A regional courier moves urgent spare parts and samples between industrial sites a few kilometres apart. Vans are slow there, and its small drones carry too little. It needs a battery-electric, multirotor heavy-lift cargo drone that lands on mown grass and is turned round by one person. Cargo travels in a closed container that is packed away from the aircraft and keeps its contents dry in a shower. The aircraft itself flies only in dry weather.

Ground staff must be able to stop every motor from outside the rotors, whatever the autopilot is doing. The courier's own mechanics do the repairs.

A small drone workshop will build 50 a year. It cannot cut or lay up carbon-fibre laminate, and hardened production moulds would never pay back. This is a middle-priced working machine: cost matters, but less than a lost load.

| Need | Target or limit |
|---|---|
| Payload | 10 kg |
| Flight time with full payload | 0.22 h (13 min) |
| Supply, shared with ground equipment | 44.4 V nominal |
| Battery power in loaded hover | 4 kW |
| Mass without cargo, lifted by two people | 30 kg at most |
| Circle swept by the rotors | 2.8 m at most |
| Width in storage, no tools needed | 2.2 m at most |
| Height without aerials | 600 mm at most |
| Largest parcel | 300 × 340 × 200 mm |
| Clearance under the container | 70 mm at least |
| Hard landing, level, full payload | 3 g |
| One motor stopped, full payload | still hovers under control |
| Change of cargo and batteries | 5 min, no tools |
| Change of a damaged motor with its support | 20 min, hand tools |

**Design reasoning**

**How heavy, and on how many rotors**

Two people can lift 30 kg, but the 4 kW limit binds first. Hover power rises with weight to the power 1.5, so I fix the all-up weight at 36 kg, or 353 N. With 10 kg of cargo that leaves 26 kg for the aircraft. My mass budget was 23 kg, but the parts as drawn add up to about 26 kg, and the wiring to nearly 1 kg more. About 1 kg must come off, first from hub plates and box; the sums below keep to 36 kg.

The stopped motor sets the rotor count. With six rotors, losing one forces the opposite one to stop if lift, pitch and yaw are all to balance. Four then carry 88 N each. With eight, the remaining seven can share the load so that none gives more than 62 N. I choose eight, at 44 N each in hover.

Stacking them in pairs on four arms would be compact, but two rotors sharing one disc need up to √2 times the induced power. So all eight lie in one plane. For a 26.5 inch propeller the ideal power is 44 N × 7.1 m/s × 8 = 2.5 kW; with blade, motor and controller losses I estimate 4 kW. A 24 inch propeller would need about 4.4 kW. Motors on a 925 mm radius stand 708 mm apart, which leaves 34 mm between 674 mm discs, and the tips sweep 2.52 m.

Hover takes about 1.35 N m at 3,030 rpm. A direct-drive outrunner of 135 rpm/V gives 0.071 N m per ampere: 2.1 N m continuous at 30 A, and 2.7 N m at a 38 A controller limit. In thrust that is 68 N continuous and 88 N peak, so the 62 N case is just inside the continuous rating, on an estimate. It needs no gearbox.

Four bought packs of 44.4 V and 6.2 Ah hold 1,100 Wh. Four-fifths of that at 4 kW is 0.22 h.

**88 N at the end of a long tube**

Carbon is out, so the arms are 6061 aluminium tube, 32 × 1.2 mm, sawn and drilled in one jig. At full thrust the tube bends 4 mm beyond its collar; a 25 mm tube of the same wall would bend 9 mm.

At the hub each arm brings 88 N × 558 mm = 49 N m. A single 4 mm plate, taken as a strip 54 mm wide, would see 340 MPa, above the 275 MPa yield of 6061. Two 2 mm plates 88 mm apart take the moment as 550 N of pull and push, under 10 MPa beside the arm slots. The plates are laser-cut, with windows for weight and air. Two milled 7075 bulkheads per arm stand between them.

Hinged arms would store smaller, but they put play exactly where the moment is largest. Folding only the blades already brings the width to 1.95 m. So the arm is a plug-in tube with a bonded, dowelled collar and two M4 screws. The motor's three-pole plug is 18 × 8 mm and passes through the tube's 24 mm grommets, so an arm comes off without soldering.

At the tip a split clamp with four screws grips the tube and carries a windowed disc, with the motor on top. Each bought carbon blade turns on a steel sleeve between two yoke plates. At 4,300 rpm a 40 g blade pulls about 1.2 kN; in double shear on an M4 shank that is 48 MPa.

**Getting the box out past the legs**

Hooks that take the box from below would have someone lifting 14 kg, 10 kg of it cargo, blind under the hub. I slide it in sideways instead. Two runners on the lid enter two aluminium channels, 20 × 20 × 2 mm, and run up to two stops, where two spring bolts lock them. If the bolts are let go while the box slides out, they catch a second pair of holes after 300 mm.

That decides where the legs go. On the arms nearest the drawer's path they would stand in the box's way, so they hang from the other four. The price is a stance of 1,216 mm one way but only 504 mm the other.

Each leg is a 20 × 1.5 mm tube splayed 24°, held by one pin in a bracket of milled blocks and laser-cut 7075 cheeks. At 3 g shared by four feet, each takes 265 N. The foot stands 156 mm outside the point where the tube leaves its bracket, so the tube sees 41 N m and 110 MPa. The arm sees 77 N m at the bulkhead, or 89 MPa.

The tub is rotationally moulded in HDPE, because that mould is affordable at 50 a year. The lid is thermoformed ASA, and the handles, their brackets and the runners are printed in PA12. Eight bought draw latches squeeze a foam gasket. The mouth is 336 × 386 mm, with 235 mm of depth.

**Packs, wiring and the stop**

The packs sit in windows of the top plate, on trays below it. The window's edges locate each pack with 1 mm of play a side, so one spring bolt per pack is enough. Loose on a flat deck, they would need fences and straps.

Pack leads run over clipped posts to a fused distribution board in the middle. Eight controllers lie flat on the lower plate, which spreads their heat. A separate cut-off unit with its own radio sits in all eight throttle lines; a controller without a signal stops its motor. The autopilot stands on four soft dampers that ring at 20 Hz, well below the rotors' 50 Hz.

**Building and servicing it**

Bulkheads, posts, rails, controllers and board go on the lower plate, and the hub is wired while open. The top plate comes down with its trays and avionics already fitted. Then come arms, legs, propellers, box and packs. The board's spacers are freed from below; with one rim post out, it slides out between the plates.

**Check against the brief**

- Payload: met on thrust, 44 N needed of 88 N a rotor.
- 0.22 h and 4 kW: missed as drawn, with about 0.21 h and 4.2 kW at 37 kg. With 1 kg off they are only just reached by calculation; to be tested. Wind comes out of the last fifth of charge.
- 44.4 V: two 22.2 V halves in series in each pack; met.
- Mass: about 27 kg as drawn, of 30 kg; met. Weigh the first one.
- Swept circle 2.52 m of 2.8 m, storage width 1.95 m of 2.2 m, height 532 mm of 600 mm: met.
- Parcel: 300 × 340 × 200 mm goes through the 336 × 386 mm mouth into 235 mm of depth; met.
- Ground clearance: 81 mm of 70 mm under the floor's screw heads; met on firm ground. On grass the 24 mm feet may sink 11 mm at most; to be tested, with wider feet if they sink further.
- Hard landing: legs and arms hold by calculation when four feet share it; the box's lid and runners are to be tested at 3 g. A landing on two feet is not covered, and must be worked out before release. A skid at 3 g, with half the foot load as friction, puts 57 N m round the arm; the dowels could then bend, or mark its 1.2 mm wall, so that arm needs inspection until more dowels share the load.
- One motor stopped: not shown. 62 N of 68 N, or 64 N at 37 kg, is too close on estimated thrust; motor heat and control to be tested, with a larger motor if it overheats.
- Both service times, the independent stop and the box's seal: to be tested.
- Price: not costed.

The weak spot I watch most is arm stiffness. With the give of collar and bulkhead I estimate 10 mm of rise at full thrust and a natural frequency near 15 Hz, which the rotors pass through on every start. Both must be measured on the first arm, and the collar joint stiffened if it shakes. The hub is open, so rain grounds the aircraft.

design.py (build123d, millimetres) builds the pieces and their assembly, and ends with product, the parts list, where each made piece names the folder of its shop programs. Its other words: bodies: what moves as one, the first standing still; joins: how the copies of a body hold; joints: a tree, each at 0 in the pose drawn; cables: drawn only; order: each copy with the way it comes from, and how far; show: about six seconds of the product at work; carries: the load of its use; yearly: how many are made in a year; spec: the ratings, loads, sizes and flows of such a product; drives: what moves each axis; tools: tool points with their payload; balances: it walks, flies, swims or balances. Part 1 of 3:

FILE: design.py
"""Heavy-lift cargo octocopter: an open two-plate hub, eight plug-in arms, four legs and a latched box."""
import functools
import math

from build123d import *


UP = (Align.CENTER, Align.CENTER, Align.MIN)
DOWN = (Align.CENTER, Align.CENTER, Align.MAX)
CLEAR = {3: 3.4, 4: 4.5, 5: 5.5}
CORE = {3: 2.5, 4: 3.3}
LEAD_IN = 0.5

# Arms
ARMS, FIRST_ARM, MOTOR_R = 8, 22.5, 925
ARM_STEP = 360 / ARMS
TUBE_D, TUBE_WALL, TUBE_FROM, TUBE_PLAY = 32, 1.2, 283, 0.1
TUBE_BORE, SLEEVE_D = TUBE_D - 2 * TUBE_WALL, 36
GROMMET_BORE, GROMMET_L, RUBBER_GRIP = 24, 8, 1.025
DOWEL_D, DOWEL_L, DOWEL_HOLE = 3, 6, 3.1  # dowels from below clock collar and motor mount on the tube

# Legs
LEG_ARMS = (1, 2, 5, 6)
LEG_D, LEG_WALL, LEG_L, LEG_SPLAY = 20, 1.5, 435, 24
LEG_R, LEG_DROP = 502.5, 61  # where the leg leaves its guide: out from the centre, down from the arm
RING_R, RING_T, RING_OUT = (479, 509), 7, 19
BRACKET_W, RING_SCREW_Y, STRAP_H, SADDLE_H, SADDLE_SCREW_Z = 48, 20.5, 10, 24, -16
BLOCK_W, BLOCK_SCREW_X, GUIDE_T = 34, 12.5, 7
SOCKET_Z, SOCKET_T, SOCKET_DEEP = 26, 12, 9
SADDLE_DOWEL_D, SADDLE_DOWEL_L = 4, 12  # they keep a leg from turning round its arm
LEG_PIN_D, LEG_PIN_Z, PIN_PLAY, PIN_RING_D, PIN_RING_WIRE = 3, 30.5, 0.5, 16, 1
FOOT_D, FOOT_L, FOOT_SOLE, FOOT_EDGE = 24, 40, 5, 4
LEG_TOP = SOCKET_Z + SOCKET_DEEP
SPLAY = math.radians(LEG_SPLAY)
Z_ARM = LEG_DROP + (LEG_L - LEG_TOP + FOOT_SOLE - FOOT_EDGE) * math.cos(SPLAY) + (FOOT_D / 2 - FOOT_EDGE) * math.sin(SPLAY) + FOOT_EDGE

# Hub
HUB_R, HUB_GAP, DECK_T, PLATE_T = 374, 88, 2, 2.5  # the hub's two plates; the small plates
Z_LOW, Z_TOP = Z_ARM - HUB_GAP / 2, Z_ARM + HUB_GAP / 2  # the plates' inner faces
Z_UNDER, Z_DECK = Z_LOW - DECK_T, Z_TOP + DECK_T
POST_D, POST_R, POST_THREAD = 6, 365, 8
STAY_X = 71  # four more posts stand on the box's rails and carry the top plate between the packs
BULKHEAD_R, BULKHEAD_W, BULKHEAD_T, BULKHEAD_SCREW = (289, 367), 54, 6, 22
COLLAR_L, COLLAR_FLANGE, COLLAR_SCREW, COLLAR_EAR = 45, 4, 25, 12
COLLAR_R, COLLAR_DOWEL_Z, FLANGE_DOWEL = BULKHEAD_R[1] + BULKHEAD_T / 2, 25, (8, -18)  # the flange's dowel: across the arm, and up
RIM_WINDOW_R, RIM_WINDOW_ANGLE = (266, 353), 13.5
ARM_SLOT_R, ARM_SLOT = 327, (50, 22)
CENTRE_WINDOW = (110, 300)
AERIAL_XY, AERIAL_HOLE, AERIAL_BARREL = [(-22, -363), (22, -363)], 6.5, 11

# Packs
PACK, PACK_X, PACK_Y, PACK_PLAY = (128, 180, 77), 152, 147, 1
PAD, PAD_X = (10, 80, 2), 56
PACK_BOLT_Y, PACK_BOLT_GAP, PACK_GROOVE = 25, 5, (6, 70, 8)  # under the deck a spring bolt stands in a groove of each pack's case
TRAY_POST_L, TRAY_POSTS = 42, (141, 92)
Z_TRAY = Z_TOP - TRAY_POST_L  # upper face of the trays
Z_PACK = Z_TRAY + PAD[2]
PLUG, PLUG_X, PLUG_OUT, PLUG_Z = (14, 38, 14), 33, 38, 67  # housing; across the pack; off its end; its seam above the pack's base
PLUG_NOSE, DOVETAIL = 12, (5, 7, 1.5)  # the dovetail's neck, foot and height
HARNESS_PLUG_T, SHROUD, SHROUD_L, CONTACT_D, CONTACT_SUNK = 8, 10, 12, 4, 3

# Avionics
AVIONICS_POSTS, MAST_L, MAST_X, MAST_Y = (136, 130), 81, 37, (90, -70)
AVIONICS_T = 4  # it takes a knock on the masts
Z_AVIONICS = Z_TRAY - AVIONICS_T
PUCK_D, PUCK_H = 56, 12
PILOT, PILOT_Y = (44, 84, 16), 10
DAMPER_D, DAMPER_H, DAMPERS = 13, 12, (44, 96)  # 4 x 0.4 N/mm under 96 g ring at 20 Hz, well below the rotors' 50 Hz
Z_PILOT = Z_TRAY + DAMPER_H + PLATE_T
RADIO, RADIO_Y, RECEIVER, RECEIVER_Y = (30, 52, 12), -110, (26, 46, 10), 114
CUT_OFF, SWITCH_XY, SWITCH_HOLE = (36, 70, 8), (22, 363), 7.2  # the switch looks down from the lower plate's rim

# Power
BOARD, BOARD_CORNER, BOARD_HOLES, BOARD_MIDDLE_X, SPACER_H = (110, 180, 2), 4, (64, 168), 46, 12
Z_BOARD = Z_LOW + SPACER_H
ESC, ESC_X, ESC_Y, ESC_HOLES, ESC_LEAD = (74, 37, 20), 115, (72, 24, -24, -72), 50, 3.6
OUTLET_X, INLET_X, INLET_Y = 40, (-21, -7, 7, 21), 9  # XT60 sockets for the controllers; screw terminals for the packs, M5 for plus and M4 for minus
PILOT_SOCKET = (0, 78)
LOOM_POST_L, LOOM_X, LOOM_Y, CLIP_REACH, CLIP_T, FEED_D = 33, 66, 97, 6.5, 1, 4.5  # the pack leads are clipped to three posts
Z_CLIP = Z_LOW + LOOM_POST_L + CLIP_T  # the rear post has two clips, back to back
Z_FEED = {side: Z_CLIP - side * (CLIP_T + FEED_D / 2) for side in (1, -1)}  # the rear packs' plus and minus
Z_LOOM, GUARD_R = Z_FEED[1], 312  # a guard lies where the leads cross the top plate's edge
PHASE_R, PHASE_SOCKET, PHASE_PITCH = 232, (16, 22, 14), 3.4
PHASE_PLUG, PHASE_PINS, PHASE_PIN_D = (10, 18, 8), (-5.5, -0.5, 5.5), 3.5  # the plug passes through the arm; its uneven pins are the key
PHASE_NUTS = [(5, -6), (5, 6)]

# Motor mount, about the motor's axis
SPLIT = 0.5  # half the gap of each split clamp, whose M3 screws are tightened to 0.6 N m
CLAMP_X, CLAMP_RIB, CLAMP_RIB_R, CLAMP_WALL = (-89, -51), 7, 19.5, 3
CLAMP_W, CLAMP_H, CLAMP_SCREW_Y = 52, 10, 22.5
CLAMP_SCREWS = [(x, s * CLAMP_SCREW_Y) for x in (CLAMP_X[0] + CLAMP_RIB / 2, CLAMP_X[1] - CLAMP_RIB / 2) for s in (-1, 1)]
DISC_D, RING_BORE, RING_Z, DISC_SCREW_R = 98, 82, 4.5, 45
TUBE_L = MOTOR_R + CLAMP_X[1] - CLAMP_WALL - TUBE_FROM
CAP_DOWEL_X = CLAMP_X[0] + CLAMP_RIB / 2
# one jig drills every arm for collar, leg and motor mount, so that the arms are interchangeable: distance from the hub's centre, size
TUBE_HOLES = [(COLLAR_R + COLLAR_DOWEL_Z, DOWEL_HOLE), *[(r, SADDLE_DOWEL_D + 0.1) for r in RING_R], (MOTOR_R + CAP_DOWEL_X, DOWEL_HOLE)]
Z_MOTOR = CLAMP_H + PLATE_T

# Motor, from the face that it stands on
MOTOR_D, MOTOR_SCREW_R = 81, 20
BASE_FOOT_R, BASE_RIM, BASE_FLOOR, BASE_WALL = 25, (7.5, 14.5), 9, 2
VENTS, VENT_R, VENT_W, VENT_ARC = 8, 32, 9, 16
SHAFT_D, SHAFT_FOOT, PILOT_L = 10, 2, 3
STATOR_D, STATOR_BORE, STATOR_Z, STATOR_H, STATOR_SHOULDER_D, SLOTS, POLES = 72, 28, 18, 15, 32, 24, 22
COIL_OVER, BASE_TOP = 3.5, 36
BAND_Z, BAND_WALL, MAGNET_T = (15.5, 35.5), 2, 2
BELL_CROWN, BELL_CROWN_R, BELL_TOP, BELL_THREAD = 45, 22, 49, 8

# Propeller
HUB_SCREW_R, YOKE_D, YOKE_W, YOKE_T, YOKE_PLATE_T, PIVOT_R = 10, 30, 18, 4, 3, 32
ROOT_D, ROOT_T, ROOT_L = 23, 5, 22
PIVOT_D, PIVOT_L, PIVOT_SHANK = 4, 20, 12  # the plain shank passes both shear planes
BLADE_WASHER, WAVE_WASHER = (16, 8.2, 0.5), (16, 8.4, 0.8)  # the wave washer, 1.2 high when free, is drawn as the ring that it fills
ROOT_SLEEVE_D, ROOT_PLAY = 8, 0.1  # the bolt clamps the sleeve, and the blade turns on it
ROOT_SLEEVE_L = ROOT_T + 2 * BLADE_WASHER[2] + WAVE_WASHER[2]
YOKE_H = YOKE_T + ROOT_SLEEVE_L
Z_ROOT = BELL_TOP + YOKE_T + BLADE_WASHER[2] + ROOT_T / 2
# from the pivot; leading and trailing edge across; their heights; thickness; how full the section is
BLADE_ROWS = [(14, 11, -11, 0, 0, 4.6, 1), (24, 14, -14, 0, 0, 4.6, 1), (34, 12, -14, 0.7, -1.8, 4.5, 0.8), (44, 12.5, -19.5, 1.6, -4.6, 4.5, 0.5), (56, 13.5, -31, 3, -8.5, 4.4, 0.2),
              (72, 14.5, -40, 4, -11, 4.3, 0), (92, 15, -43, 4.5, -11, 4.1, 0), (120, 16, -40, 4.5, -8.5, 3.8, 0), (155, 16, -34, 4.5, -5.5, 3.4, 0),
              (195, 15, -27, 4.5, -3, 3, 0), (235, 14, -20, 4.5, -1, 2.6, 0), (268, 12.5, -14.5, 4.5, 0.7, 2.2, 0), (290, 10.5, -11, 4.5, 1.8, 1.9, 0), (305, 6, -8.5, 4.2, 2.5, 1.4, 0)]
BLADE_TAIL, BLADE_CAMBER = 0.3, 0.04
FOLD = (-115, 115)

# Cargo box, square to the hub and centred under it
BOX, BOX_CORNER, BOX_H, BOX_WALL, BOX_DRAFT, BOX_EDGE = (366, 416), 36, 242, 3, 3, 12
RIM_OUT, RIM_H, RIM_SLOPE, LEDGE = 11, 26, 13, 26
RIM_EDGE, FLOOR_STEP, FLOOR_STEP_H = 6, (220, 110), 4  # two steps stiffen the bottom
RIB_R, RIB_H, RIB_FLANK = 6, 10, 22
RIBS = [(72, 140, 2), (94, 120, 2), (116, 95, 0), (138, 70, 0)]  # along the wall; length; height of the ridge that runs on to the bottom
FLOOR, FLOOR_T, FLOOR_SCREWS = (360, 408), 3, (260, 310)
GASKET_FREE, GASKET_T, GASKET_W = 6, 4, 8  # soft EPDM foam, 20 kPa where the latches squeeze it by a third
LID_T, LID_FLANGE, LID_H, LID_DRAFT, BEAD, BEAD_H = 3, 16, 22, 10, (320, 44), 8
SKIRT_H, SKIRT_DRAFT, SKIRT_PLAY, FLARE_H, FLARE = 14, 3, 0.8, 3, 35  # the lid nests on the tub's rim, and its flared edge finds it
LIP_H, LIP_IN, LIP_FLANK = 4.5, 4, 15  # the latches hook behind a raised lip
LATCH_X, LATCH_Y = 60, 85  # two latches on each wall, all equally far from the corners
LATCH_DOWN, LATCH_W, LATCH_SCREW, LATCH_T, LATCH_OUT, LATCH_LIFT, LATCH_SWING = 17, 14, 14, 2, 7.5, 7, 45
HANDLE_Y, HANDLE_DOWN, HANDLE_OUT, HANDLE_L, HANDLE_ARM, GRIP_W, GRIP_WALL = 105, 76, 13, 68, 14, 18, 3
LUG_T, LUG_GAP, LUG_BASE, LUG_SPAN, LUG_SCREWS = 9, 15, 3, (-56, 34), (25, -32)
INSERT_D = 5.6

# The shut box slides into two channels under the hub like a drawer, and two spring bolts keep it there
RAIL, RAIL_T, RAIL_L, RAIL_Y, RAIL_GAP, RAIL_PLAY = 20, 2, 420, 175, 23, 0.75
RAIL_BOLT_X, RAIL_BOLT_Y, RAIL_ACCESS, STOP_D, STOP_L = 195, 166, {3: 6.5, 5: 10.5}, 10, 12
RUNNER_L, RUNNER_Y, RUNNER_FOOT, RUNNER_WALL, RUNNER_FLOOR, RUNNER_NOSE = 2 * RAIL_BOLT_X - STOP_D, 142, 24, 2.5, 4, (20, 3)
LID_BOLT_X, BOX_BOLT_X, BOX_TRAVEL = 130, 150, (RAIL_L + RUNNER_L) / 2
BOLT_D, BOLT_DROP, BOLT_STROKE, BOLT_CASE, BOLT_SCREWS, KNOB_D, KNOB_L = 6, 11.5, 10, (30, 16, 18), (8, 22), 16, 14
Z_LID_TOP = Z_UNDER - RAIL_GAP
Z_LID = Z_LID_TOP - LID_H - BEAD_H - LID_T
Z_BOX = Z_LID - GASKET_T - BOX_H

DIAGONALS = (45, 135, 225, 315)


def polar(r, angle):
    return r * math.cos(math.radians(angle)), r * math.sin(math.radians(angle))


def corners(size, x=0, y=0):
    """The four corners of a rectangle about x, y."""
    return [(x + i * size[0] / 2, y + j * size[1] / 2) for i in (-1, 1) for j in (-1, 1)]


def facing(point, way):
    """The place of a screw whose head bears at point and looks along way."""
    return Location(Plane(origin=point, z_dir=way))


ARM_ANGLES = [FIRST_ARM + k * ARM_STEP for k in range(ARMS)]
RIM_POSTS = [polar(POST_R, k * ARM_STEP) for k in range(ARMS)]
BULKHEAD_HOLES = [tuple(Vector(r, s * BULKHEAD_SCREW).rotate(Axis.Z, a))[:2] for a in ARM_ANGLES for r in BULKHEAD_R for s in (-1, 1)]
PACKS = corners((2 * PACK_X, 2 * PACK_Y))
PACK_POSTS = [p for x, y in PACKS for p in corners(TRAY_POSTS, x, y)]
HANGER_POSTS = PACK_POSTS + corners(AVIONICS_POSTS)
DAMPER_XY = corners(DAMPERS, 0, PILOT_Y)
MASTS = [(s * MAST_X, y) for y in MAST_Y for s in (-1, 1)]
ESCS = [(ESC_X, ESC_Y[1]), (ESC_X, ESC_Y[0])] + [(-ESC_X, y) for y in ESC_Y] + [(ESC_X, ESC_Y[3]), (ESC_X, ESC_Y[2])]  # in the order of the arms
ESC_SCREWS = [(x + s * ESC_HOLES / 2, y) for x, y in ESCS for s in (-1, 1)]
PHASE_SCREWS = [tuple(Vector(PHASE_R + x, y).rotate(Axis.Z, a))[:2] for a in ARM_ANGLES for x, y in PHASE_NUTS]
BOARD_SCREWS = corners(BOARD_HOLES) + [(-BOARD_MIDDLE_X, 0), (BOARD_MIDDLE_X, 0)]
LOOM_POSTS = [(-LOOM_X, 0), (LOOM_X, 0), (0, LOOM_Y)]
STAY_POSTS = corners((2 * STAY_X, 2 * RAIL_BOLT_Y))
RAIL_BOLTS = corners((2 * RAIL_BOLT_X, 2 * RAIL_BOLT_Y))  # the first two carry the drawer's stops
LID_BOLTS = corners((2 * LID_BOLT_X, 2 * RUNNER_Y))
# The spring bolts hang under the plates, x toward the knob
BOX_BOLTS = [Pos(BOX_BOLT_X, side * (RAIL_Y + 0.5), Z_UNDER) * Rot(0, 0, side * 90) for side in (1, -1)]
PACK_BOLTS = [Pos(x + math.copysign(PACK[0] / 2 + PACK_BOLT_GAP, x), y + math.copysign(PACK_BOLT_Y, y), Z_TOP) * Rot(0, 0, 180 * (x < 0)) for x, y in PACKS]
BOX_BOLT_SCREWS, PACK_BOLT_SCREWS = ([tuple((bolt * Pos(x, 0)).position)[:2] for bolt in bolts for x in BOLT_SCREWS] for bolts in (BOX_BOLTS, PACK_BOLTS))
HUB_SCREWS = [polar(HUB_SCREW_R, a) for a in DIAGONALS]
MOTOR_SCREWS = [polar(MOTOR_SCREW_R, a) for a in DIAGONALS]
DISC_SCREWS = [polar(DISC_SCREW_R, a) for a in DIAGONALS]
PIVOTS = [(PIVOT_R, 0), (-PIVOT_R, 0)]
TOP_HOLES = {CLEAR[3]: RIM_POSTS + STAY_POSTS + BULKHEAD_HOLES + HANGER_POSTS + PACK_BOLT_SCREWS, AERIAL_HOLE: AERIAL_XY}
LOWER_HOLES = {CLEAR[3]: RIM_POSTS + STAY_POSTS + BULKHEAD_HOLES + ESC_SCREWS + PHASE_SCREWS + BOARD_SCREWS + LOOM_POSTS + BOX_BOLT_SCREWS,
               CLEAR[5]: RAIL_BOLTS, AERIAL_HOLE: AERIAL_XY, SWITCH_HOLE: [SWITCH_XY]}


# ---------------------------------------------------------------- shared features

def turned(points):
    """The solid that the outline (r, z) sweeps about Z."""
    with BuildPart() as part:
        with BuildSketch(Plane.XZ):
            Polygon(*points, align=None)
        revolve(axis=Axis.Z)
    return part.part


@functools.cache
def tapped(d, depth):
    """A blind thread from z = 0 down, with the tap drill three pitches deeper."""
    end = depth + 3 * (d - CORE[d])
    return turned([(0, 0), (d / 2, 0), (d / 2, -depth), (CORE[d] / 2, -depth), (CORE[d] / 2, -end), (0, -end - 0.3 * CORE[d])])


def sector(radii, half_angle, corner):
    """A window between two radii, about +x."""
    with BuildSketch() as s:
        Circle(radii[1])
        Circle(radii[0], mode=Mode.SUBTRACT)
        Polygon((0, 0), polar(2 * radii[1], -half_angle), polar(2 * radii[1], half_angle), align=None, mode=Mode.INTERSECT)
        fillet(s.vertices(), corner)
    return s.sketch


def lozenge(d, ear, reach, blend=0):
    """A disc with an ear each side along x: straight flanks, or arms blended into the disc."""
    with BuildSketch() as s:
        Circle(d / 2)
        if blend:
            SlotCenterToCenter(2 * reach, ear)
            fillet([v for v in s.vertices() if abs(abs(v.Y) - ear / 2) < 1e-6 and abs(v.X) < d / 2], blend)
        else:
            flank = math.degrees(math.acos((d - ear) / 2 / reach))
            (x0, y0), (x1, y1) = polar(d / 2, flank), polar(ear / 2, flank)
            quarter = [(reach + x1, y1), (x0, y0)]
            half = quarter + [(-x, y) for x, y in quarter[::-1]]
            Polygon(*half, *[(-x, -y) for x, y in half], align=None)
            with Locations((reach, 0), (-reach, 0)):
                Circle(ear / 2)
    return s.sketch


def half_clamp(radius, width, height, blend):
    """The upper half of a split clamp, seen along its tube: a crown between two ears."""
    with BuildSketch() as s:
        Circle(radius)
        if width:
            Rectangle(width, 2 * height)
            fillet([v for v in s.vertices() if abs(v.Y - height) < 1e-6 and abs(v.X) < radius], blend)
        with Locations((0, SPLIT)):
            Rectangle(4 * radius, 2 * radius, align=(Align.CENTER, Align.MIN), mode=Mode.INTERSECT)
    return s.sketch


def plate(outline, holes, thickness=PLATE_T):
    """A flat plate with holes, {diameter: places}."""
    with BuildPart() as part:
        extrude(outline, amount=thickness, dir=(0, 0, 1))
        for d, places in holes.items():
            with Locations(*places):
                Hole(d / 2)
    return part.part


def tube(d, bore, length):
    with BuildPart() as part:
        with BuildSketch():
            Circle(d / 2)
            Circle(bore / 2, mode=Mode.SUBTRACT)
        extrude(amount=length)
    return part.part


def bore_edges(part, d):
    return part.edges().filter_by(GeomType.CIRCLE).filter_by(lambda e: abs(e.radius - d / 2) < 1e-6)


# ---------------------------------------------------------------- hub

def hub_outline():
    """What both plates have: the rim, four rim windows, a slot along each arm and a window fore and aft."""
    rim, inner = sector(RIM_WINDOW_R, RIM_WINDOW_ANGLE, 10), sector((198, 244), RIM_WINDOW_ANGLE, 8)
    with BuildSketch() as s:
        Circle(HUB_R)
        with PolarLocations(0, 4):
            add(rim, mode=Mode.SUBTRACT)
        with PolarLocations(0, 2, 90):
            add(inner, mode=Mode.SUBTRACT)
        with PolarLocations(ARM_SLOT_R, ARMS, FIRST_ARM):
            RectangleRounded(*ARM_SLOT, 5, mode=Mode.SUBTRACT)
    return s.sketch


def make_top_plate():
    shared = hub_outline()
    with BuildSketch() as s:
        add(shared)
        RectangleRounded(*CENTRE_WINDOW, 8, mode=Mode.SUBTRACT)
        with Locations(*PACKS):
            RectangleRounded(PACK[0] + 2 * PACK_PLAY, PACK[1] + 2 * PACK_PLAY, 5, mode=Mode.SUBTRACT)
            with GridLocations(TRAY_POSTS[0] + 2, 0, 2, 1):
                SlotOverall(34, 4, rotation=90, mode=Mode.SUBTRACT)
        with GridLocations(2 * PACK_X, 0, 2, 1):
            RectangleRounded(PACK[0] + 2 * PACK_PLAY, 62, 8, mode=Mode.SUBTRACT)
    return plate(s.sketch, TOP_HOLES, DECK_T)


def make_lower_plate():
    shared = hub_outline()
    with BuildSketch() as s:
        add(shared)
        for side in (-1, 1):
            with PolarLocations(312, 4, 45 + side * 11):
                RectangleRounded(80, 42, 10, mode=Mode.SUBTRACT)
            with PolarLocations(350, 4, 45 + side * 2.4):
                SlotOverall(22, 5, rotation=90, mode=Mode.SUBTRACT)  # tie slots
        with Locations(*corners((290, 252))):
            RectangleRounded(100, 46, 14, mode=Mode.SUBTRACT)
        with GridLocations(0, 280, 1, 2):
            RectangleRounded(100, 70, 10, mode=Mode.SUBTRACT)
        RectangleRounded(80, 130, 10, mode=Mode.SUBTRACT)  # air for the board
    return plate(s.sketch, LOWER_HOLES, DECK_T)


def post(length):
    thread = tapped(3, POST_THREAD)
    with BuildPart() as part:
        Cylinder(POST_D / 2, length, align=UP)
        chamfer(part.edges().filter_by(GeomType.CIRCLE), 0.3)
        with Locations(Pos(0, 0, length), Rot(180, 0, 0)):
            add(thread, mode=Mode.SUBTRACT)
    return part.part


def make_rim_post():
    return post(HUB_GAP)


def make_tray_post():
    return post(TRAY_POST_L)


def make_mast_post():
    return post(MAST_L)


BULKHEAD_TAPS = [((x, y, BULKHEAD_T / 2), (0, math.copysign(1, y), 0)) for x, y in corners((2 * BULKHEAD_SCREW, HUB_GAP))]


def make_bulkhead():
    thread = tapped(3, POST_THREAD)
    with BuildPart() as part:
        with BuildSketch():
            Rectangle(BULKHEAD_W, HUB_GAP)
            Circle((TUBE_D + TUBE_PLAY) / 2, mode=Mode.SUBTRACT)
        extrude(amount=BULKHEAD_T)
        chamfer(bore_edges(part, TUBE_D + TUBE_PLAY), LEAD_IN)
        with BuildSketch() as windows:
            Polygon((-18, 40), (-18, 12), (-7.5, 26), (-7.5, 31.5), (7.5, 31.5), (7.5, 26), (18, 12), (18, 40), align=None)
            fillet(windows.vertices(), 2.2)
            mirror(about=Plane.XZ)
        extrude(amount=BULKHEAD_T, dir=(0, 0, 1), mode=Mode.SUBTRACT)
        with Locations((0, COLLAR_SCREW), (0, -COLLAR_SCREW)):
            Hole(4 / 2)
        with Locations(FLANGE_DOWEL):
            Hole(DOWEL_D / 2)
        with Locations(*[facing(*t) for t in BULKHEAD_TAPS]):
            add(thread, mode=Mode.SUBTRACT)
    return part.part


def make_pack_tray():
    with BuildSketch() as s:
        RectangleRounded(PACK[0] - 4, PACK[1] - 6, 8)
        with GridLocations(0, TRAY_POSTS[1], 1, 2):
            SlotCenterToCenter(TRAY_POSTS[0], 12)
        fillet([v for v in s.vertices() if abs(abs(v.X) - PACK[0] / 2 + 2) < 1e-6 and abs(v.Y) < 60], 2.2)
        with GridLocations(66, 0, 2, 1):
            RectangleRounded(34, PACK[1] - 34, 6, mode=Mode.SUBTRACT)
    return plate(s.sketch, {CLEAR[3]: corners(TRAY_POSTS)})


AVIONICS_HOLES = {CLEAR[3]: corners(AVIONICS_POSTS) + MASTS + DAMPER_XY}


def make_avionics_tray():
    width = CENTRE_WINDOW[0] - 6
    with BuildSketch() as s:
        RectangleRounded(width, CENTRE_WINDOW[1] - 16, 10)
        with GridLocations(0, AVIONICS_POSTS[1], 1, 2):
            SlotCenterToCenter(AVIONICS_POSTS[0], 14)
        fillet([v for v in s.vertices() if abs(abs(v.X) - width / 2) < 1e-6 and abs(v.Y) < 80], 4)
        with GridLocations(78, 0, 2, 1):
            RectangleRounded(14, 96, 5, mode=Mode.SUBTRACT)  # ways for the signal leads
        with Locations(PILOT_SOCKET):
            RectangleRounded(40, 18, 5, mode=Mode.SUBTRACT)
        with Locations((0, -68)):
            RectangleRounded(40, 18, 5, mode=Mode.SUBTRACT)
    return plate(s.sketch, AVIONICS_HOLES, AVIONICS_T)


def make_autopilot_plate():
    with BuildSketch() as s:
        RectangleRounded(DAMPERS[0] + 12, DAMPERS[1] + 12, 6)
    return plate(s.sketch, {CLEAR[3]: corners(DAMPERS)})


PUCK_HOLES = {CLEAR[3]: [(-MAST_X, 0), (MAST_X, 0)], 6.5: [(0, 0)]}


def make_puck_plate():
    return plate(lozenge(PUCK_D - 6, 12, MAST_X), PUCK_HOLES)


def make_loom_post():
    return post(LOOM_POST_L)


def make_board_spacer():  # tapped through, so that the board comes loose from below and slides out between the plates
    return tube(POST_D, 3, SPACER_H)


def make_power_board():
    with BuildSketch() as s:
        RectangleRounded(*BOARD[:2], BOARD_CORNER)
    return plate(s.sketch, {3.2: BOARD_SCREWS}, BOARD[2])


# ---------------------------------------------------------------- arm

def make_arm_tube():
    stock = tube(TUBE_D, TUBE_BORE, TUBE_L)
    with BuildPart() as part:
        add(stock)
        for r, d in TUBE_HOLES:
            with Locations(facing((0, -TUBE_D / 2, r - TUBE_FROM), (0, -1, 0))):
                Hole(d / 2, TUBE_WALL + 1)
    return part.part


COLLAR_DOWEL_HOLE = (FLANGE_DOWEL[1], -FLANGE_DOWEL[0])  # the collar's x points up


def make_arm_collar():
    flange = lozenge(SLEEVE_D + 4, COLLAR_EAR, COLLAR_SCREW)
    with BuildPart() as part:
        extrude(flange, amount=COLLAR_FLANGE, dir=(0, 0, 1))
        Cylinder(SLEEVE_D / 2, COLLAR_L, align=UP)
        Hole((TUBE_D + TUBE_PLAY) / 2)
        chamfer(bore_edges(part, TUBE_D + TUBE_PLAY).sort_by(Axis.Z)[-1], LEAD_IN)
        with Locations((COLLAR_SCREW, 0), (-COLLAR_SCREW, 0)):
            Hole(CLEAR[4] / 2)
        with Locations(COLLAR_DOWEL_HOLE):
            Hole(DOWEL_HOLE / 2)
        with Locations(facing((-SLEEVE_D / 2, 0, COLLAR_DOWEL_Z), (-1, 0, 0))):
            Hole(DOWEL_D / 2, DOWEL_L)
    return part.part


def tip_clamp(bore_length, screw_d):
    """Half of the clamp at the arm's tip: a sleeve between two ribs with ears."""
    rib, sleeve = half_clamp(CLAMP_RIB_R, CLAMP_W, CLAMP_H, 4.5), half_clamp(SLEEVE_D / 2, 0, 0, 0)
    with BuildPart() as part:
        extrude(Plane.YZ.offset(CLAMP_X[0]) * sleeve, amount=CLAMP_X[1] - CLAMP_X[0], dir=(1, 0, 0))
        for x in (CLAMP_X[0], CLAMP_X[1] - CLAMP_RIB):
            extrude(Plane.YZ.offset(x) * rib, amount=CLAMP_RIB, dir=(1, 0, 0))
        with Locations(Plane.YZ.offset(CLAMP_X[0])):
            Cylinder(TUBE_D / 2, bore_length, align=UP, mode=Mode.SUBTRACT)
        with Locations(*CLAMP_SCREWS):
            Hole(screw_d / 2)
    return part.part


def mount_ring(neck):
    """The ring under the motor disc, with a neck toward the arm."""
    with BuildSketch(Plane.XY.offset(RING_Z)) as s:
        Circle(DISC_D / 2)
        Rectangle(neck, CLAMP_W, align=(Align.MAX, Align.CENTER))
        fillet([v for v in s.vertices() if 1 - neck < v.X < 0], 6)
        Circle(RING_BORE / 2, mode=Mode.SUBTRACT)
    return s.sketch


def make_motor_mount():
    clamp, ring = tip_clamp(CLAMP_X[1] - CLAMP_X[0] - CLAMP_WALL, CLEAR[3]), mount_ring(-CLAMP_X[1])
    with BuildPart() as part:
        add(clamp)
        extrude(ring, amount=CLAMP_H - RING_Z, dir=(0, 0, 1))
        with Locations(*DISC_SCREWS):
            Hole(3 / 2)
    return part.part


def make_mount_cap():
    clamp = tip_clamp(CLAMP_X[1] - CLAMP_X[0], 3)
    with BuildPart() as part:
        add(clamp)
        with Locations((CAP_DOWEL_X, 0)):
            Hole(DOWEL_D / 2)
    return part.part


DISC_HOLES = {CLEAR[3]: DISC_SCREWS, CLEAR[4]: MOTOR_SCREWS}


def make_motor_disc():
    window = sector((BASE_FOOT_R + 2, RING_BORE / 2), 31, 4)
    with BuildSketch() as s:
        Circle(DISC_D / 2)
        Circle(8, mode=Mode.SUBTRACT)
        with PolarLocations(0, 4):
            add(window, mode=Mode.SUBTRACT)
    return plate(s.sketch, DISC_HOLES)


# ---------------------------------------------------------------- motor, bought whole and balanced

def make_motor_base():
    r, seat, bore = MOTOR_D / 2, STATOR_BORE / 2, SHAFT_D / 2 + 0.03
    body = turned([(bore, 0), (BASE_FOOT_R, 0), (r, BASE_RIM[0]), (r, BASE_RIM[1]), (r - BASE_WALL, BASE_RIM[1]), (r - BASE_WALL, BASE_FLOOR),
                   (STATOR_SHOULDER_D / 2, BASE_FLOOR), (STATOR_SHOULDER_D / 2, STATOR_Z), (seat, STATOR_Z), (seat, BASE_TOP), (bore, BASE_TOP)])
    vent = SlotArc(CenterArc((0, 0), VENT_R, -VENT_ARC / 2, VENT_ARC), VENT_W)
    with BuildPart() as part:
        add(body)
        with BuildSketch():
            with PolarLocations(0, VENTS):
                add(vent)
        extrude(amount=BASE_FLOOR, dir=(0, 0, 1), mode=Mode.SUBTRACT)
        with Locations(*MOTOR_SCREWS):
            Cylinder(4 / 2, BASE_FLOOR, align=UP, mode=Mode.SUBTRACT)
    return part.part


def make_motor_bell():
    """The bell with its shaft; a boss with a pilot and four threads takes the propeller."""
    r, shaft, spigot, pilot, band = MOTOR_D / 2, SHAFT_D / 2, MOTOR_D / 2 - BAND_WALL, SHAFT_D / 2 - 0.015, BAND_Z[1]
    outside = [(0, BELL_TOP + PILOT_L), (pilot - LEAD_IN, BELL_TOP + PILOT_L), (pilot, BELL_TOP + PILOT_L - LEAD_IN), (pilot, BELL_TOP), (YOKE_D / 2, BELL_TOP),
               (YOKE_D / 2, BELL_CROWN), (BELL_CROWN_R, BELL_CROWN), (spigot, band + 4), (r, band + 2), (r, band), (spigot, band), (spigot, band - 2)]
    inside = [(spigot - 2, band - 2), (spigot - 2, band + 2), (BELL_CROWN_R, band + 4), (shaft + 2, band + 4), (shaft + 2, BASE_TOP + 0.05), (shaft, BASE_TOP + 0.05), (shaft, SHAFT_FOOT), (0, SHAFT_FOOT)]
    body = turned(outside + inside)
    with BuildPart() as part:
        add(body)
        with Locations(*[(x, y, BELL_TOP) for x, y in HUB_SCREWS]):
            Hole(3 / 2, BELL_THREAD)
    return part.part


def make_stator():
    """Wound lamination stack 72 x 15, 24 slots."""
    coil_from, coil_to = 22, STATOR_D / 2 - 2
    with BuildPart() as part:
        with BuildSketch(Plane.XY.offset(STATOR_Z)):
            Circle(STATOR_D / 2)
            Circle(STATOR_BORE / 2, mode=Mode.SUBTRACT)
            with PolarLocations(coil_from, SLOTS, 180 / SLOTS):
                Rectangle(STATOR_D / 2 - coil_from + 1, 1.2, align=(Align.MIN, Align.CENTER), mode=Mode.SUBTRACT)
        extrude(amount=STATOR_H)
        with BuildSketch(Plane.XY.offset(STATOR_Z - COIL_OVER)):
            with PolarLocations(0, SLOTS):
                Polygon((coil_from, -2), (coil_to, -3.5), (coil_to, 3.5), (coil_from, 2), align=None)
        extrude(amount=STATOR_H + 2 * COIL_OVER)
    return part.part


def make_magnet_ring():
    """Steel flux ring with 22 bonded magnets."""
    inner = MOTOR_D / 2 - BAND_WALL
    with BuildPart() as part:
        with BuildSketch(Plane.XY.offset(STATOR_Z - 0.5)):
            Circle(inner)
            Circle(inner - MAGNET_T, mode=Mode.SUBTRACT)
            with PolarLocations(inner - MAGNET_T / 2, POLES):
                Rectangle(2 * MAGNET_T, 1.6, mode=Mode.SUBTRACT)
        extrude(amount=STATOR_H + 0.5)
        with BuildSketch(Plane.XY.offset(BAND_Z[0])):
            Circle(MOTOR_D / 2)
            Circle(inner, mode=Mode.SUBTRACT)
        extrude(amount=BAND_Z[1] - BAND_Z[0])
    return part.part


# ---------------------------------------------------------------- propeller

PIVOT_HOLE = PIVOT_D + 0.1


def yoke_outline():
    return lozenge(YOKE_D, YOKE_W, PIVOT_R, blend=6)


def make_yoke():
    outline = yoke_outline()
    with BuildPart() as part:
        extrude(outline, amount=YOKE_T, dir=(0, 0, 1))
        Cylinder(YOKE_D / 2, YOKE_H, align=UP)
        Hole(SHAFT_D / 2)
        chamfer(bore_edges(part, SHAFT_D).sort_by(Axis.Z)[0], LEAD_IN)
        with Locations(*HUB_SCREWS):
            Hole(CLEAR[3] / 2)
        with Locations(*PIVOTS):
            Hole(PIVOT_HOLE / 2)
    return part.part


YOKE_PLATE_HOLES = {CLEAR[3]: HUB_SCREWS, PIVOT_HOLE: PIVOTS}


def make_yoke_plate():
    return plate(yoke_outline(), YOKE_PLATE_HOLES, YOKE_PLATE_T)


def make_root_sleeve():
    return tube(ROOT_SLEEVE_D, PIVOT_HOLE, ROOT_SLEEVE_L)


CHORD_STEPS = (0, 0.012, 0.05, 0.13, 0.28, 0.5, 0.72, 0.9, 1)
CHORD_KNOTS = [side * u ** 0.6 for side, steps in ((-1, CHORD_STEPS[:0:-1]), (1, CHORD_STEPS)) for u in steps]


def camber_line(row):
    """Points of a blade section's middle line, from the leading to the trailing edge."""
    x, lead, trail, z_lead, z_trail, _, full = row
    rise = BLADE_CAMBER * (lead - trail) * (1 - full)
    return [Vector(x, lead + (trail - lead) * u, z_lead + (z_trail - z_lead) * u + 4 * rise * u * (1 - u)) for u in CHORD_STEPS]


def blade_section(row):
    """An aerofoil with a round nose and a thin tail, which fills out toward the root."""
    thick, full = row[5:]
    tail = BLADE_TAIL + 2 * full
    swell = [(1 - full) * 2.6 * math.sqrt(u) * (1 - u) + full * (4 * u * (1 - u)) ** 0.4 for u in CHORD_STEPS]
    depth = [thick * s + tail * u * (1 - s) for u, s in zip(CHORD_STEPS, swell)]
    upper, lower = ([p + Vector(0, 0, side * t / 2) for p, t in zip(camber_line(row), depth)] for side in (1, -1))
    return Wire([Edge.make_spline(upper[:0:-1] + lower, parameters=CHORD_KNOTS), Edge.make_line(lower[-1], upper[-1])])


def blade(wing):
    """A bought folding blade, 26.5 x 10 inch, about its pivot."""
    with BuildPart() as part:
        with BuildSketch():
            Circle(ROOT_D / 2)
            Rectangle(ROOT_L, ROOT_D, align=(Align.MIN, Align.CENTER))
        extrude(amount=ROOT_T / 2, both=True)
        add(wing)
        Hole((ROOT_SLEEVE_D + ROOT_PLAY) / 2)
    return part.part


def make_blade_ccw():
    return blade(Solid.make_loft([blade_section(row) for row in BLADE_ROWS]))


def make_blade_cw():
    return blade(Solid.make_loft([blade_section(row).mirror(Plane.XZ) for row in BLADE_ROWS]))


# ---------------------------------------------------------------- leg

def make_leg_strap():
    outline = half_clamp(RING_OUT, BRACKET_W, STRAP_H, 2)
    with BuildPart() as part:
        extrude(outline, amount=RING_T, dir=(0, 0, 1))
        Hole(TUBE_D / 2)
        with Locations(*[facing((s * RING_SCREW_Y, STRAP_H, RING_T / 2), (0, 1, 0)) for s in (-1, 1)]):
            Hole(CLEAR[3] / 2, STRAP_H)
    return part.part


SADDLE_TAPS = [t for s in (-1, 1) for t in (((s * RING_SCREW_Y, -SPLIT, RING_T / 2), (0, 1, 0)), ((s * BRACKET_W / 2, SADDLE_SCREW_Z, RING_T / 2), (s, 0, 0)))]


def make_leg_saddle():
    thread = tapped(3, POST_THREAD)
    with BuildPart() as part:
        with BuildSketch():
            with Locations((0, -SPLIT)):
                Rectangle(BRACKET_W, SADDLE_H - SPLIT, align=(Align.CENTER, Align.MAX))
            Circle(TUBE_D / 2, mode=Mode.SUBTRACT)
        extrude(amount=RING_T)
        with Locations(*[facing(*t) for t in SADDLE_TAPS]):
            add(thread, mode=Mode.SUBTRACT)
        with Locations(facing((0, -SADDLE_H, RING_T / 2), (0, -1, 0))):
            Hole(SADDLE_DOWEL_D / 2, SADDLE_DOWEL_L)
    return part.part


def block_taps(thickness):
    return [((x, y, thickness / 2), (0, math.copysign(1, y), 0)) for x, y in corners((2 * BLOCK_SCREW_X, BRACKET_W))]


def leg_block(thickness, depth):
    thread = tapped(3, POST_THREAD)
    with BuildPart() as part:
        Box(BLOCK_W, BRACKET_W, thickness, align=UP)
        Cylinder((LEG_D + TUBE_PLAY) / 2, depth, align=UP, mode=Mode.SUBTRACT)
        chamfer(bore_edges(part, LEG_D + TUBE_PLAY).sort_by(Axis.Z)[0], LEAD_IN)
        with Locations(*[facing(*t) for t in block_taps(thickness)]):
            add(thread, mode=Mode.SUBTRACT)
    return part.part


def make_leg_guide():
    return leg_block(GUIDE_T, GUIDE_T)


LEG_PIN_HOLE = LEG_PIN_D + 0.2


def make_leg_socket():
    block = leg_block(SOCKET_T, SOCKET_DEEP)
    with BuildPart() as part:
        add(block)
        with Locations(facing((0, 0, LEG_PIN_Z - SOCKET_Z), (0, 1, 0))):
            Hole(LEG_PIN_HOLE / 2)
    return part.part


def on_leg(across, up):
    """A point of the cheek, given across and along the leg."""
    return tuple(Vector(across, up).rotate(Axis.Z, LEG_SPLAY))[:2]


BLOCK_SCREWS = [(s * BLOCK_SCREW_X, z) for z in (GUIDE_T / 2, SOCKET_Z + SOCKET_T / 2) for s in (-1, 1)]
CHEEK_SCREWS = [(r - LEG_R, LEG_DROP + SADDLE_SCREW_Z) for r in RING_R] + [on_leg(*p) for p in BLOCK_SCREWS]
CHEEK_HOLES = {CLEAR[3]: CHEEK_SCREWS + [on_leg(0, LEG_PIN_Z)]}


def make_leg_cheek():
    inner, outer, half = RING_R[0] - LEG_R - 5, RING_R[1] - LEG_R + 5, BLOCK_W / 2 + 1
    with BuildSketch() as s:
        Polygon((outer, LEG_DROP + 2), (inner, LEG_DROP + 2), (inner, LEG_DROP - 26), on_leg(-half, SOCKET_Z + SOCKET_T), on_leg(-half, -1.5), on_leg(half, -1.5), (outer, LEG_DROP - 42), align=None)
        fillet(s.vertices(), 2.5)
        with Locations(((inner + outer) / 2, LEG_DROP - 11)):
            RectangleRounded(19, 15, 5, mode=Mode.SUBTRACT)
        with Locations(on_leg(0, (GUIDE_T + SOCKET_Z) / 2)):
            RectangleRounded(26, 17, 5, rotation=LEG_SPLAY, mode=Mode.SUBTRACT)
    return plate(s.sketch, CHEEK_HOLES)


def make_leg_tube():
    stock = tube(LEG_D, LEG_D - 2 * LEG_WALL, LEG_L)
    with BuildPart() as part:
        add(stock)
        with Locations(facing((0, 0, LEG_L - LEG_TOP + LEG_PIN_Z), (0, 1, 0))):
            Hole(LEG_PIN_HOLE / 2)
    return part.part


# ---------------------------------------------------------------- cargo box

def box_outline(grow, z):
    """The box's plan, grown all round, at a height."""
    with BuildSketch(Plane.XY.offset(z)) as s:
        RectangleRounded(BOX[0] + 2 * grow, BOX[1] + 2 * grow, BOX_CORNER + grow)
    return s.sketch


def wall(angle):
    """On the tub's wall that looks toward angle, at its top: x along it, y up it, z out of it."""
    return Rot(0, 0, angle + 90) * Pos(0, -BOX[round(angle / 90) % 2] / 2, BOX_H) * Rot(90 + BOX_DRAFT, 0, 0)


def rim(angle):
    """On the rim's upright face, level with the latches' screws."""
    return Rot(0, 0, angle + 90) * Pos(0, -BOX[round(angle / 90) % 2] / 2 - RIM_OUT, BOX_H - LATCH_DOWN) * Rot(90, 0, 0)


def wall_rib(length, ridge, inset):
    """A rib that tapers down the wall, to nothing or to a low ridge; the moulding follows it inside."""
    (x, rise), sunk = polar(RIB_R - inset, RIB_FLANK), -BOX_WALL - RIB_R

    def cross_section(y, crown):
        z = crown - RIB_R + rise
        foot = x + (z - sunk) * math.tan(math.radians(RIB_FLANK))
        flanks = Wire.make_polygon([(x, y, z), (foot, y, sunk), (-foot, y, sunk), (-x, y, z)], close=False)
        return Wire([Edge.make_three_point_arc((-x, y, z), (0, y, crown - inset), (x, y, z)), *flanks.edges()])
    end, bottom = -RIM_H - RIM_SLOPE - length, BOX_EDGE - BOX_H
    run_out = [(end + 20, ridge), (bottom + 10, ridge), (bottom, -0.5)] if ridge else [(end, -0.5)]
    return Solid.make_loft([cross_section(*level) for level in [(-RIM_H + 6, RIB_H), *run_out]], ruled=True)


def tub_body(inset):
    """The tub as the mould has it, or the room that a wall of inset leaves in it."""
    lean, knee = math.tan(math.radians(BOX_DRAFT)), inset * math.tan(math.radians(22.5))
    foot = BOX_H - RIM_H - RIM_SLOPE + knee
    levels = [(-(BOX_H - inset) * lean, inset), (-(BOX_H - foot) * lean, foot), (RIM_OUT, BOX_H - RIM_H + knee), (RIM_OUT, BOX_H - inset)]
    sections = [box_outline(grow - inset, z) for grow, z in levels]
    ribs = [wall(a) * Pos(s * x, 0) * wall_rib(length, ridge, inset) for a in (90, 270) for x, length, ridge in RIBS for s in (-1, 1)]
    with BuildPart() as part:
        loft(sections, ruled=True)
        fillet(part.edges().group_by(Axis.Z)[0], BOX_EDGE - inset)
        fillet(part.edges().group_by(Axis.Z)[-1], RIM_EDGE - inset)
        for (_, z), radius in zip(levels[1:3], (RIM_EDGE + inset, RIM_EDGE - inset)):
            fillet(part.edges().filter_by_position(Axis.Z, z - 0.01, z + 0.01), radius)
        add(ribs)
        with BuildSketch(Plane.XY.offset(inset - 1)):
            with GridLocations(0, FLOOR_STEP[1] + 40, 1, 2):
                RectangleRounded(FLOOR_STEP[0] + 2 * knee, FLOOR_STEP[1] + 2 * knee, 20 + knee)
        extrude(amount=FLOOR_STEP_H + 1, taper=45, mode=Mode.SUBTRACT)
    return part.part


LUGS = [wall(a) * Pos(s * HANDLE_Y, -HANDLE_DOWN) for a in (0, 180) for s in (-1, 1)]
LATCHES = [rim(a) * Pos(s * along, 0) for a, along in ((90, LATCH_X), (270, LATCH_X), (0, LATCH_Y), (180, LATCH_Y)) for s in (-1, 1)]
# The tub's insert nuts, each on the outer face, z outward
LUG_NUTS = [lug * Pos(0, y) for lug in LUGS for y in LUG_SCREWS]
LATCH_NUTS = [latch * Pos(s * LATCH_SCREW, 0) for latch in LATCHES for s in (-1, 1)]
FLOOR_NUTS = [facing((x, y, 0), (0, 0, -1)) for x, y in corners(FLOOR_SCREWS)]
TUB_NUTS = LUG_NUTS + LATCH_NUTS + FLOOR_NUTS


def make_box_tub():
    outside, room, mouth = tub_body(0), tub_body(BOX_WALL), box_outline(RIM_OUT - LEDGE, BOX_H)
    with BuildPart() as part:
        add(outside)
        add(room, mode=Mode.SUBTRACT)
        extrude(mouth, amount=-2 * BOX_WALL, mode=Mode.SUBTRACT)
        with Locations(*TUB_NUTS):
            Hole(INSERT_D / 2, BOX_WALL + 2)
    return part.part


def lid_body(out):
    """The lid's underside as the forming tool has it, or its top, out above that: skirt, lip, flange, dome and two beads."""
    draft, flare, flank, lean = (math.tan(math.radians(a)) for a in (SKIRT_DRAFT, FLARE, LIP_FLANK, LID_DRAFT))
    lip, dome = (out * math.tan(math.radians(45 - a / 2)) for a in (LIP_FLANK, LID_DRAFT))
    bottom, knee = -SKIRT_H if out else -SKIRT_H - 5, FLARE_H - SKIRT_H + out * math.tan(math.radians(FLARE / 2))
    skirt, channel, foot = RIM_OUT + SKIRT_PLAY + out, RIM_OUT - LIP_IN - lip, RIM_OUT - LID_FLANGE - BOX_WALL + dome
    apron = [box_outline(skirt + (knee - bottom) * flare, bottom), box_outline(skirt, knee), box_outline(skirt - (LIP_H + out - knee) * draft, LIP_H + out)]
    hollow = [box_outline(channel, out), box_outline(channel + LIP_H * flank, LIP_H + out)]
    crown = [box_outline(foot, out), box_outline(foot - LID_H * lean, LID_H + out)]
    with BuildPart() as part:
        loft(apron, ruled=True)
        loft(hollow, ruled=True, mode=Mode.SUBTRACT)
        fillet(part.edges().group_by(Axis.Z)[-1], 1 + out)
        loft(crown, ruled=True)
        fillet(part.edges().group_by(Axis.Z)[-1], 6 + out)
        fillet(part.faces().filter_by(Plane.XY).sort_by(Axis.Z)[1].inner_wires()[0].edges(), 5 - out)
        with BuildSketch(Plane.XY.offset(LID_H + out)):
            with GridLocations(0, 2 * RUNNER_Y, 1, 2):
                RectangleRounded(BEAD[0] + 0.8 * out, BEAD[1] + 0.8 * out, 16 + 0.4 * out)
        extrude(amount=BEAD_H, taper=45)
    return part.part


def make_box_lid():
    top, under = lid_body(LID_T), lid_body(0)
    with BuildPart() as part:
        add(top)
        add(under, mode=Mode.SUBTRACT)
        with Locations(*LID_BOLTS):
            Hole(CLEAR[5] / 2)
    return part.part


def make_lid_gasket():
    outer, inner = box_outline(RIM_OUT - RIM_EDGE, 0), box_outline(RIM_OUT - RIM_EDGE - GASKET_W, 0)
    with BuildPart() as part:
        extrude(outer - inner, amount=GASKET_FREE)
    return part.part


def make_box_floor():
    with BuildSketch() as s:
        RectangleRounded(*FLOOR, 4)
    return plate(s.sketch, {CLEAR[4]: corners(FLOOR_SCREWS)}, FLOOR_T)


# place, outward, size: screws through the upper flange, ways to them through the lower one, and the spring bolt's holes in the back
RAIL_SCREW_X = RAIL_Y - RAIL_BOLT_Y
RAIL_HOLES = [hole for s in (-1, 1) for hole in (
    ((RAIL_SCREW_X, s * RAIL_BOLT_X, RAIL / 2), (0, 0, 1), CLEAR[5]), ((RAIL_SCREW_X, s * RAIL_BOLT_X, -RAIL / 2), (0, 0, -1), RAIL_ACCESS[5]),
    ((RAIL_SCREW_X, s * STAY_X, RAIL / 2), (0, 0, 1), CLEAR[3]), ((RAIL_SCREW_X, s * STAY_X, -RAIL / 2), (0, 0, -1), RAIL_ACCESS[3]),
    ((0, s * BOX_BOLT_X, RAIL / 2 - BOLT_DROP), (-1, 0, 0), BOLT_D + 0.5))]


def make_hub_rail():
    """Channel 20 x 20 x 2, open toward +x."""
    with BuildPart() as part:
        with BuildSketch(Plane.XZ):
            Rectangle(RAIL, RAIL, align=(Align.MIN, Align.CENTER))
            with Locations((RAIL_T, 0)):
                Rectangle(RAIL, RAIL - 2 * RAIL_T, align=(Align.MIN, Align.CENTER), mode=Mode.SUBTRACT)
        extrude(amount=RAIL_L / 2, both=True)
        for at, way, d in RAIL_HOLES:
            with Locations(facing(at, way)):
                Hole(d / 2, RAIL_T)
    return part.part


def make_rail_stop():
    return tube(STOP_D, CLEAR[5], STOP_L)

def make_lid_rail():
    """A runner whose tongue lies in the hub's channel and tapers at both ends. Its second hole catches a box that slides out."""
    foot, tip, land = RUNNER_FOOT / 2, RAIL_Y - RAIL_T - RAIL_PLAY - RUNNER_Y, RAIL_BOLT_Y - RUNNER_Y - STOP_D / 2 - 1
    under, top = RAIL_GAP - RAIL + RAIL_T, RAIL_GAP - RAIL_T - RAIL_PLAY
    low_top, end, (nose, taper) = top - 3, RUNNER_L / 2, RUNNER_NOSE  # the tongue passes under the channel's screw heads
    with BuildPart() as part:
        with BuildSketch(Plane.YZ):
            Polygon((-foot, 0), (foot, 0), (foot, under), (tip, under), (tip, low_top), (land, low_top), (land, top), (-foot, top), align=None)
        extrude(amount=end, both=True)
        with BuildSketch():
            Polygon((end - nose, tip), (end, tip - taper), (end, tip), align=None)
            mirror(about=Plane.YZ)
        extrude(amount=top, dir=(0, 0, 1), mode=Mode.SUBTRACT)
        with BuildSketch(Plane.XZ):
            Polygon((end - nose, 0), (end, 0), (end, under + taper), (end - nose, under), align=None)
            Polygon((end - nose, top), (end, top - taper), (end, top), align=None)
            mirror(about=Plane.YZ)
        extrude(amount=tip, both=True, mode=Mode.SUBTRACT)
        with BuildSketch(Plane.XY.offset(RUNNER_FLOOR)):
            with GridLocations(84, 0, 4, 1):
                RectangleRounded(84 - RUNNER_WALL, RUNNER_FOOT - 2 * RUNNER_WALL, 3)
        extrude(amount=top, mode=Mode.SUBTRACT)
        with BuildSketch(Plane.XY.offset(under + RUNNER_WALL)):
            with Locations((0, (land + tip - RUNNER_WALL) / 2)):
                with GridLocations(70, 0, 4, 1):
                    RectangleRounded(70 - RUNNER_WALL, tip - land - RUNNER_WALL, 3)
        extrude(amount=top, mode=Mode.SUBTRACT)
        with GridLocations(2 * LID_BOLT_X, 0, 2, 1):
            Hole(CLEAR[5] / 2)
        with Locations(*[facing((s * BOX_BOLT_X, tip, RAIL_GAP - BOLT_DROP), (0, 1, 0)) for s in (-1, 1)]):
            Hole(BOLT_D / 2 + 0.4, BOLT_STROKE)
    return part.part


def make_handle_bracket():
    """Two lugs on a base, with a bridge that stops the handle level. Origin on the wall, under the pivot."""
    low, high = LUG_SPAN
    width, crest = LUG_GAP + 2 * LUG_T, 2 * HANDLE_OUT
    with BuildPart() as part:
        with BuildSketch(Plane.YZ) as side:
            Polygon((low, 0), (high, 0), (high, crest - 7), (HANDLE_ARM, crest), (low + 14, crest), (low, 10), align=None)
            fillet([v for v in side.vertices() if v.Y > 0], 5)
        extrude(amount=width / 2, both=True)
        with BuildSketch(Plane.YZ):
            Polygon((low, LUG_BASE), (high, LUG_BASE), (high, crest), (HANDLE_ARM, crest), (HANDLE_ARM, crest - 7), (HANDLE_ARM / 2, crest - 7), (HANDLE_ARM / 2, crest), (low, crest), align=None)
        extrude(amount=LUG_GAP / 2, both=True, mode=Mode.SUBTRACT)
        with Locations(facing((0, 0, HANDLE_OUT), (1, 0, 0))):
            Hole(CLEAR[4] / 2)
        with Locations(*[(0, y, LUG_BASE) for y in LUG_SCREWS]):
            Hole(CLEAR[4] / 2, LUG_BASE)
    return part.part


def make_box_handle():
    """A hollow grip on two arms, about its pivots; its square ends stand on a corner."""
    end = HANDLE_Y + LUG_GAP / 2 + LUG_T
    with BuildPart() as part:
        with BuildSketch(Plane.YZ.offset(HANDLE_Y)):
            with Locations((-HANDLE_L / 2, 0)):
                SlotCenterToCenter(HANDLE_L, HANDLE_ARM)
        extrude(amount=HANDLE_ARM / 2, both=True)
        with BuildSketch(Plane.YZ.offset(end)):
            with Locations((-HANDLE_L, 0)):
                RectangleRounded(GRIP_W, GRIP_W, 2.5, rotation=45)
        extrude(amount=-LUG_GAP - 2 * LUG_T)
        mirror(about=Plane.YZ)
        with BuildSketch(Plane.YZ):
            with Locations((-HANDLE_L, 0)):
                RectangleRounded(GRIP_W, GRIP_W, 7, rotation=45)
        extrude(amount=HANDLE_Y, both=True)
        with BuildSketch(Plane.YZ):
            with Locations((-HANDLE_L, 0)):
                RectangleRounded(GRIP_W - 2 * GRIP_WALL, GRIP_W - 2 * GRIP_WALL, 2, rotation=45)
            Circle(CLEAR[4] / 2)
        extrude(amount=end, both=True, mode=Mode.SUBTRACT)
    return part.part


# ---------------------------------------------------------------- bought parts

def screw(d, length, button=False):
    """ISO 4762, or ISO 7380 with button."""
    head, high = ({3: (5.7, 1.65), 4: (7.6, 2.2), 5: (9.5, 2.75)} if button else {3: (5.5, 3), 4: (7, 4)})[d]
    key = ({3: 2, 4: 2.5, 5: 3} if button else {3: 2.5, 4: 3})[d]
    crown = [(head / 2, 0.15 * high), (0.42 * head, 0.55 * high), (0.24 * head, high)] if button else [(head / 2, 0.9 * high), (0.45 * head, high)]
    body = turned([(0, -length), (d / 2, -length), (d / 2, 0), (head / 2, 0), *crown, (0, high)])
    with BuildPart() as part:
        add(body)
        with BuildSketch(Plane.XY.offset(high)):
            RegularPolygon(key / 2, 6, major_radius=False)
        extrude(amount=-0.55 * high, mode=Mode.SUBTRACT)
    return part.part


def dowel(d, length):
    """ISO 2338."""
    r, c = d / 2, d / 10
    return turned([(0, 0), (r - c / 2, 0), (r, c), (r, length - c), (r - c / 2, length), (0, length)])


def nut(d, flats, body, high):
    with BuildPart() as part:
        with BuildSketch():
            RegularPolygon(flats / 2, 6, major_radius=False)
        extrude(amount=body)
        Cylinder(0.46 * flats, high, align=UP)
        Hole(d / 2)
    return part.part


def case(size, edge):
    with BuildPart() as part:
        Box(*size, align=UP)
        fillet(part.edges().filter_by(Axis.Z) + part.edges().group_by(Axis.Z)[-1], edge)
    return part.part


def make_battery_pack():
    body = case(PACK, 5)
    with BuildPart() as part:
        add(body)
        with Locations((0, 0, Z_TOP - BOLT_DROP - BOLT_D / 2 - Z_PACK)):
            with GridLocations(PACK[0] - PACK_GROOVE[0], 0, 2, 1):
                Box(*PACK_GROOVE, align=UP, mode=Mode.SUBTRACT)
    return part.part


def shroud(side, play=0):
    """Square for plus (side 1), round for minus: the square one does not enter the round one."""
    width = SHROUD - play
    return RectangleRounded(width, width, 1) if side > 0 else Circle(width / 2)


def pack_plug(side):
    """One pole of a modular power connector, from its cable end along +y. Its pin is sunk in the shroud, and a dovetail holds the two poles together."""
    neck, foot, high = DOVETAIL
    seam, mouth = -side * PLUG[2] / 2, shroud(side)
    with BuildPart() as part:
        with BuildSketch(Plane.XZ):
            RectangleRounded(PLUG[0], PLUG[2], 1)
        extrude(amount=-PLUG[1])
        with Locations((0, PLUG[1] / 3, -seam)):
            Box(5, 2 * PLUG[1] / 3, 2, mode=Mode.SUBTRACT)
        with Locations((0, PLUG[1] - PLUG_NOSE / 2, 0)):
            with GridLocations(PLUG[0], 0, 2, 1):
                Box(1.2, PLUG_NOSE, PLUG[2], mode=Mode.SUBTRACT)
        with BuildSketch(Plane.XZ):
            Polygon((-neck / 2, seam), (-foot / 2, seam - high), (foot / 2, seam - high), (neck / 2, seam), align=None)
        extrude(amount=-PLUG[1] / 2, mode=Mode.ADD if side > 0 else Mode.SUBTRACT)
        extrude(Plane.XZ.offset(-PLUG[1]) * mouth, amount=SHROUD_L, mode=Mode.SUBTRACT)
        with BuildSketch(Plane.XZ.offset(SHROUD_L - PLUG[1])):
            Circle(CONTACT_D / 2)
        extrude(amount=CONTACT_SUNK - SHROUD_L)
    return part.part


def make_plus_plug():
    return pack_plug(1)


def make_minus_plug():
    return pack_plug(-1)


def make_harness_plug():
    """Right-angle two-pole plug, on the face that meets the pack's housings. Its sockets are sunk in two insulating noses, so no live metal is bare."""
    noses = [Plane.XZ * Pos(0, side * PLUG[2] / 2) * shroud(side, 0.3) for side in (1, -1)]
    with BuildPart() as part:
        with BuildSketch(Plane.XZ):
            RectangleRounded(PLUG[0] - 1, 2 * PLUG[2] - 2, 2)
        extrude(amount=-HARNESS_PLUG_T)
        for nose in noses:
            extrude(nose, amount=SHROUD_L - 1)
        with BuildSketch(Plane.XZ):
            with GridLocations(0, PLUG[2], 1, 2):
                Circle(CONTACT_D / 2)
        extrude(amount=SHROUD_L, mode=Mode.SUBTRACT)
    return part.part


def make_speed_controller():
    with BuildPart() as part:
        Box(*ESC, align=UP)
        chamfer(part.edges().filter_by(Axis.X), 1.5)
        with Locations((12, 0, ESC[2])):
            with GridLocations(0, 5, 1, 6):
                Box(ESC[0] - 32, 2.5, 3, align=DOWN, mode=Mode.SUBTRACT)
        with GridLocations(ESC_HOLES, 0, 2, 1):
            Cylinder(3 / 2, 7, align=UP, mode=Mode.SUBTRACT)
    return part.part


def make_phase_socket():
    with BuildPart() as part:
        Box(*PHASE_SOCKET, align=(Align.MIN, Align.CENTER, Align.MIN))
        fillet(part.edges().filter_by(Axis.X), 3)
        with Locations(*PHASE_NUTS):
            Cylinder(3 / 2, 7, align=UP, mode=Mode.SUBTRACT)
        with Locations(*[facing((PHASE_SOCKET[0], y, PHASE_SOCKET[2] / 2), (1, 0, 0)) for y in PHASE_PINS]):
            Hole(PHASE_PIN_D / 2, 5)
    return part.part


def make_phase_plug():
    face = Plane.YZ.offset(PHASE_SOCKET[0])
    with BuildPart() as part:
        with BuildSketch(face):
            with Locations((0, PHASE_SOCKET[2] / 2)):
                SlotOverall(*PHASE_PLUG[1:])
        extrude(amount=PHASE_PLUG[0])
        with BuildSketch(face):
            with Locations(*[(y, PHASE_SOCKET[2] / 2) for y in PHASE_PINS]):
                Circle(PHASE_PIN_D / 2)
        extrude(amount=-4.5)
    return part.part


def make_cable_clip():
    """A loop for one lead on each side of its screw; z = 0 is its flat back."""
    with BuildPart() as part:
        with BuildSketch(Plane.XZ):
            Rectangle(2 * CLIP_REACH, CLIP_T, align=(Align.CENTER, Align.MAX))
            with Locations(*[(side * CLIP_REACH, -CLIP_T - FEED_D / 2) for side in (-1, 1)]):
                Circle(FEED_D / 2 + CLIP_T)
                Circle(FEED_D / 2, mode=Mode.SUBTRACT)
        extrude(amount=4, both=True)
        Hole(CLEAR[3] / 2)
    return part.part


def make_edge_guard():
    """Rubber channel on a plate's edge, which lies along x and looks toward +y."""
    with BuildPart() as part:
        with Locations((0, -2, DECK_T / 2)):
            Box(36, 6, DECK_T + 2)
        Box(36, 6, DECK_T, align=(Align.CENTER, Align.MAX, Align.MIN), mode=Mode.SUBTRACT)
    return part.part


def make_puck():
    with BuildPart() as part:
        Cylinder(PUCK_D / 2, PUCK_H, align=UP)
        fillet(part.edges().group_by(Axis.Z)[-1], 8)
    return part.part
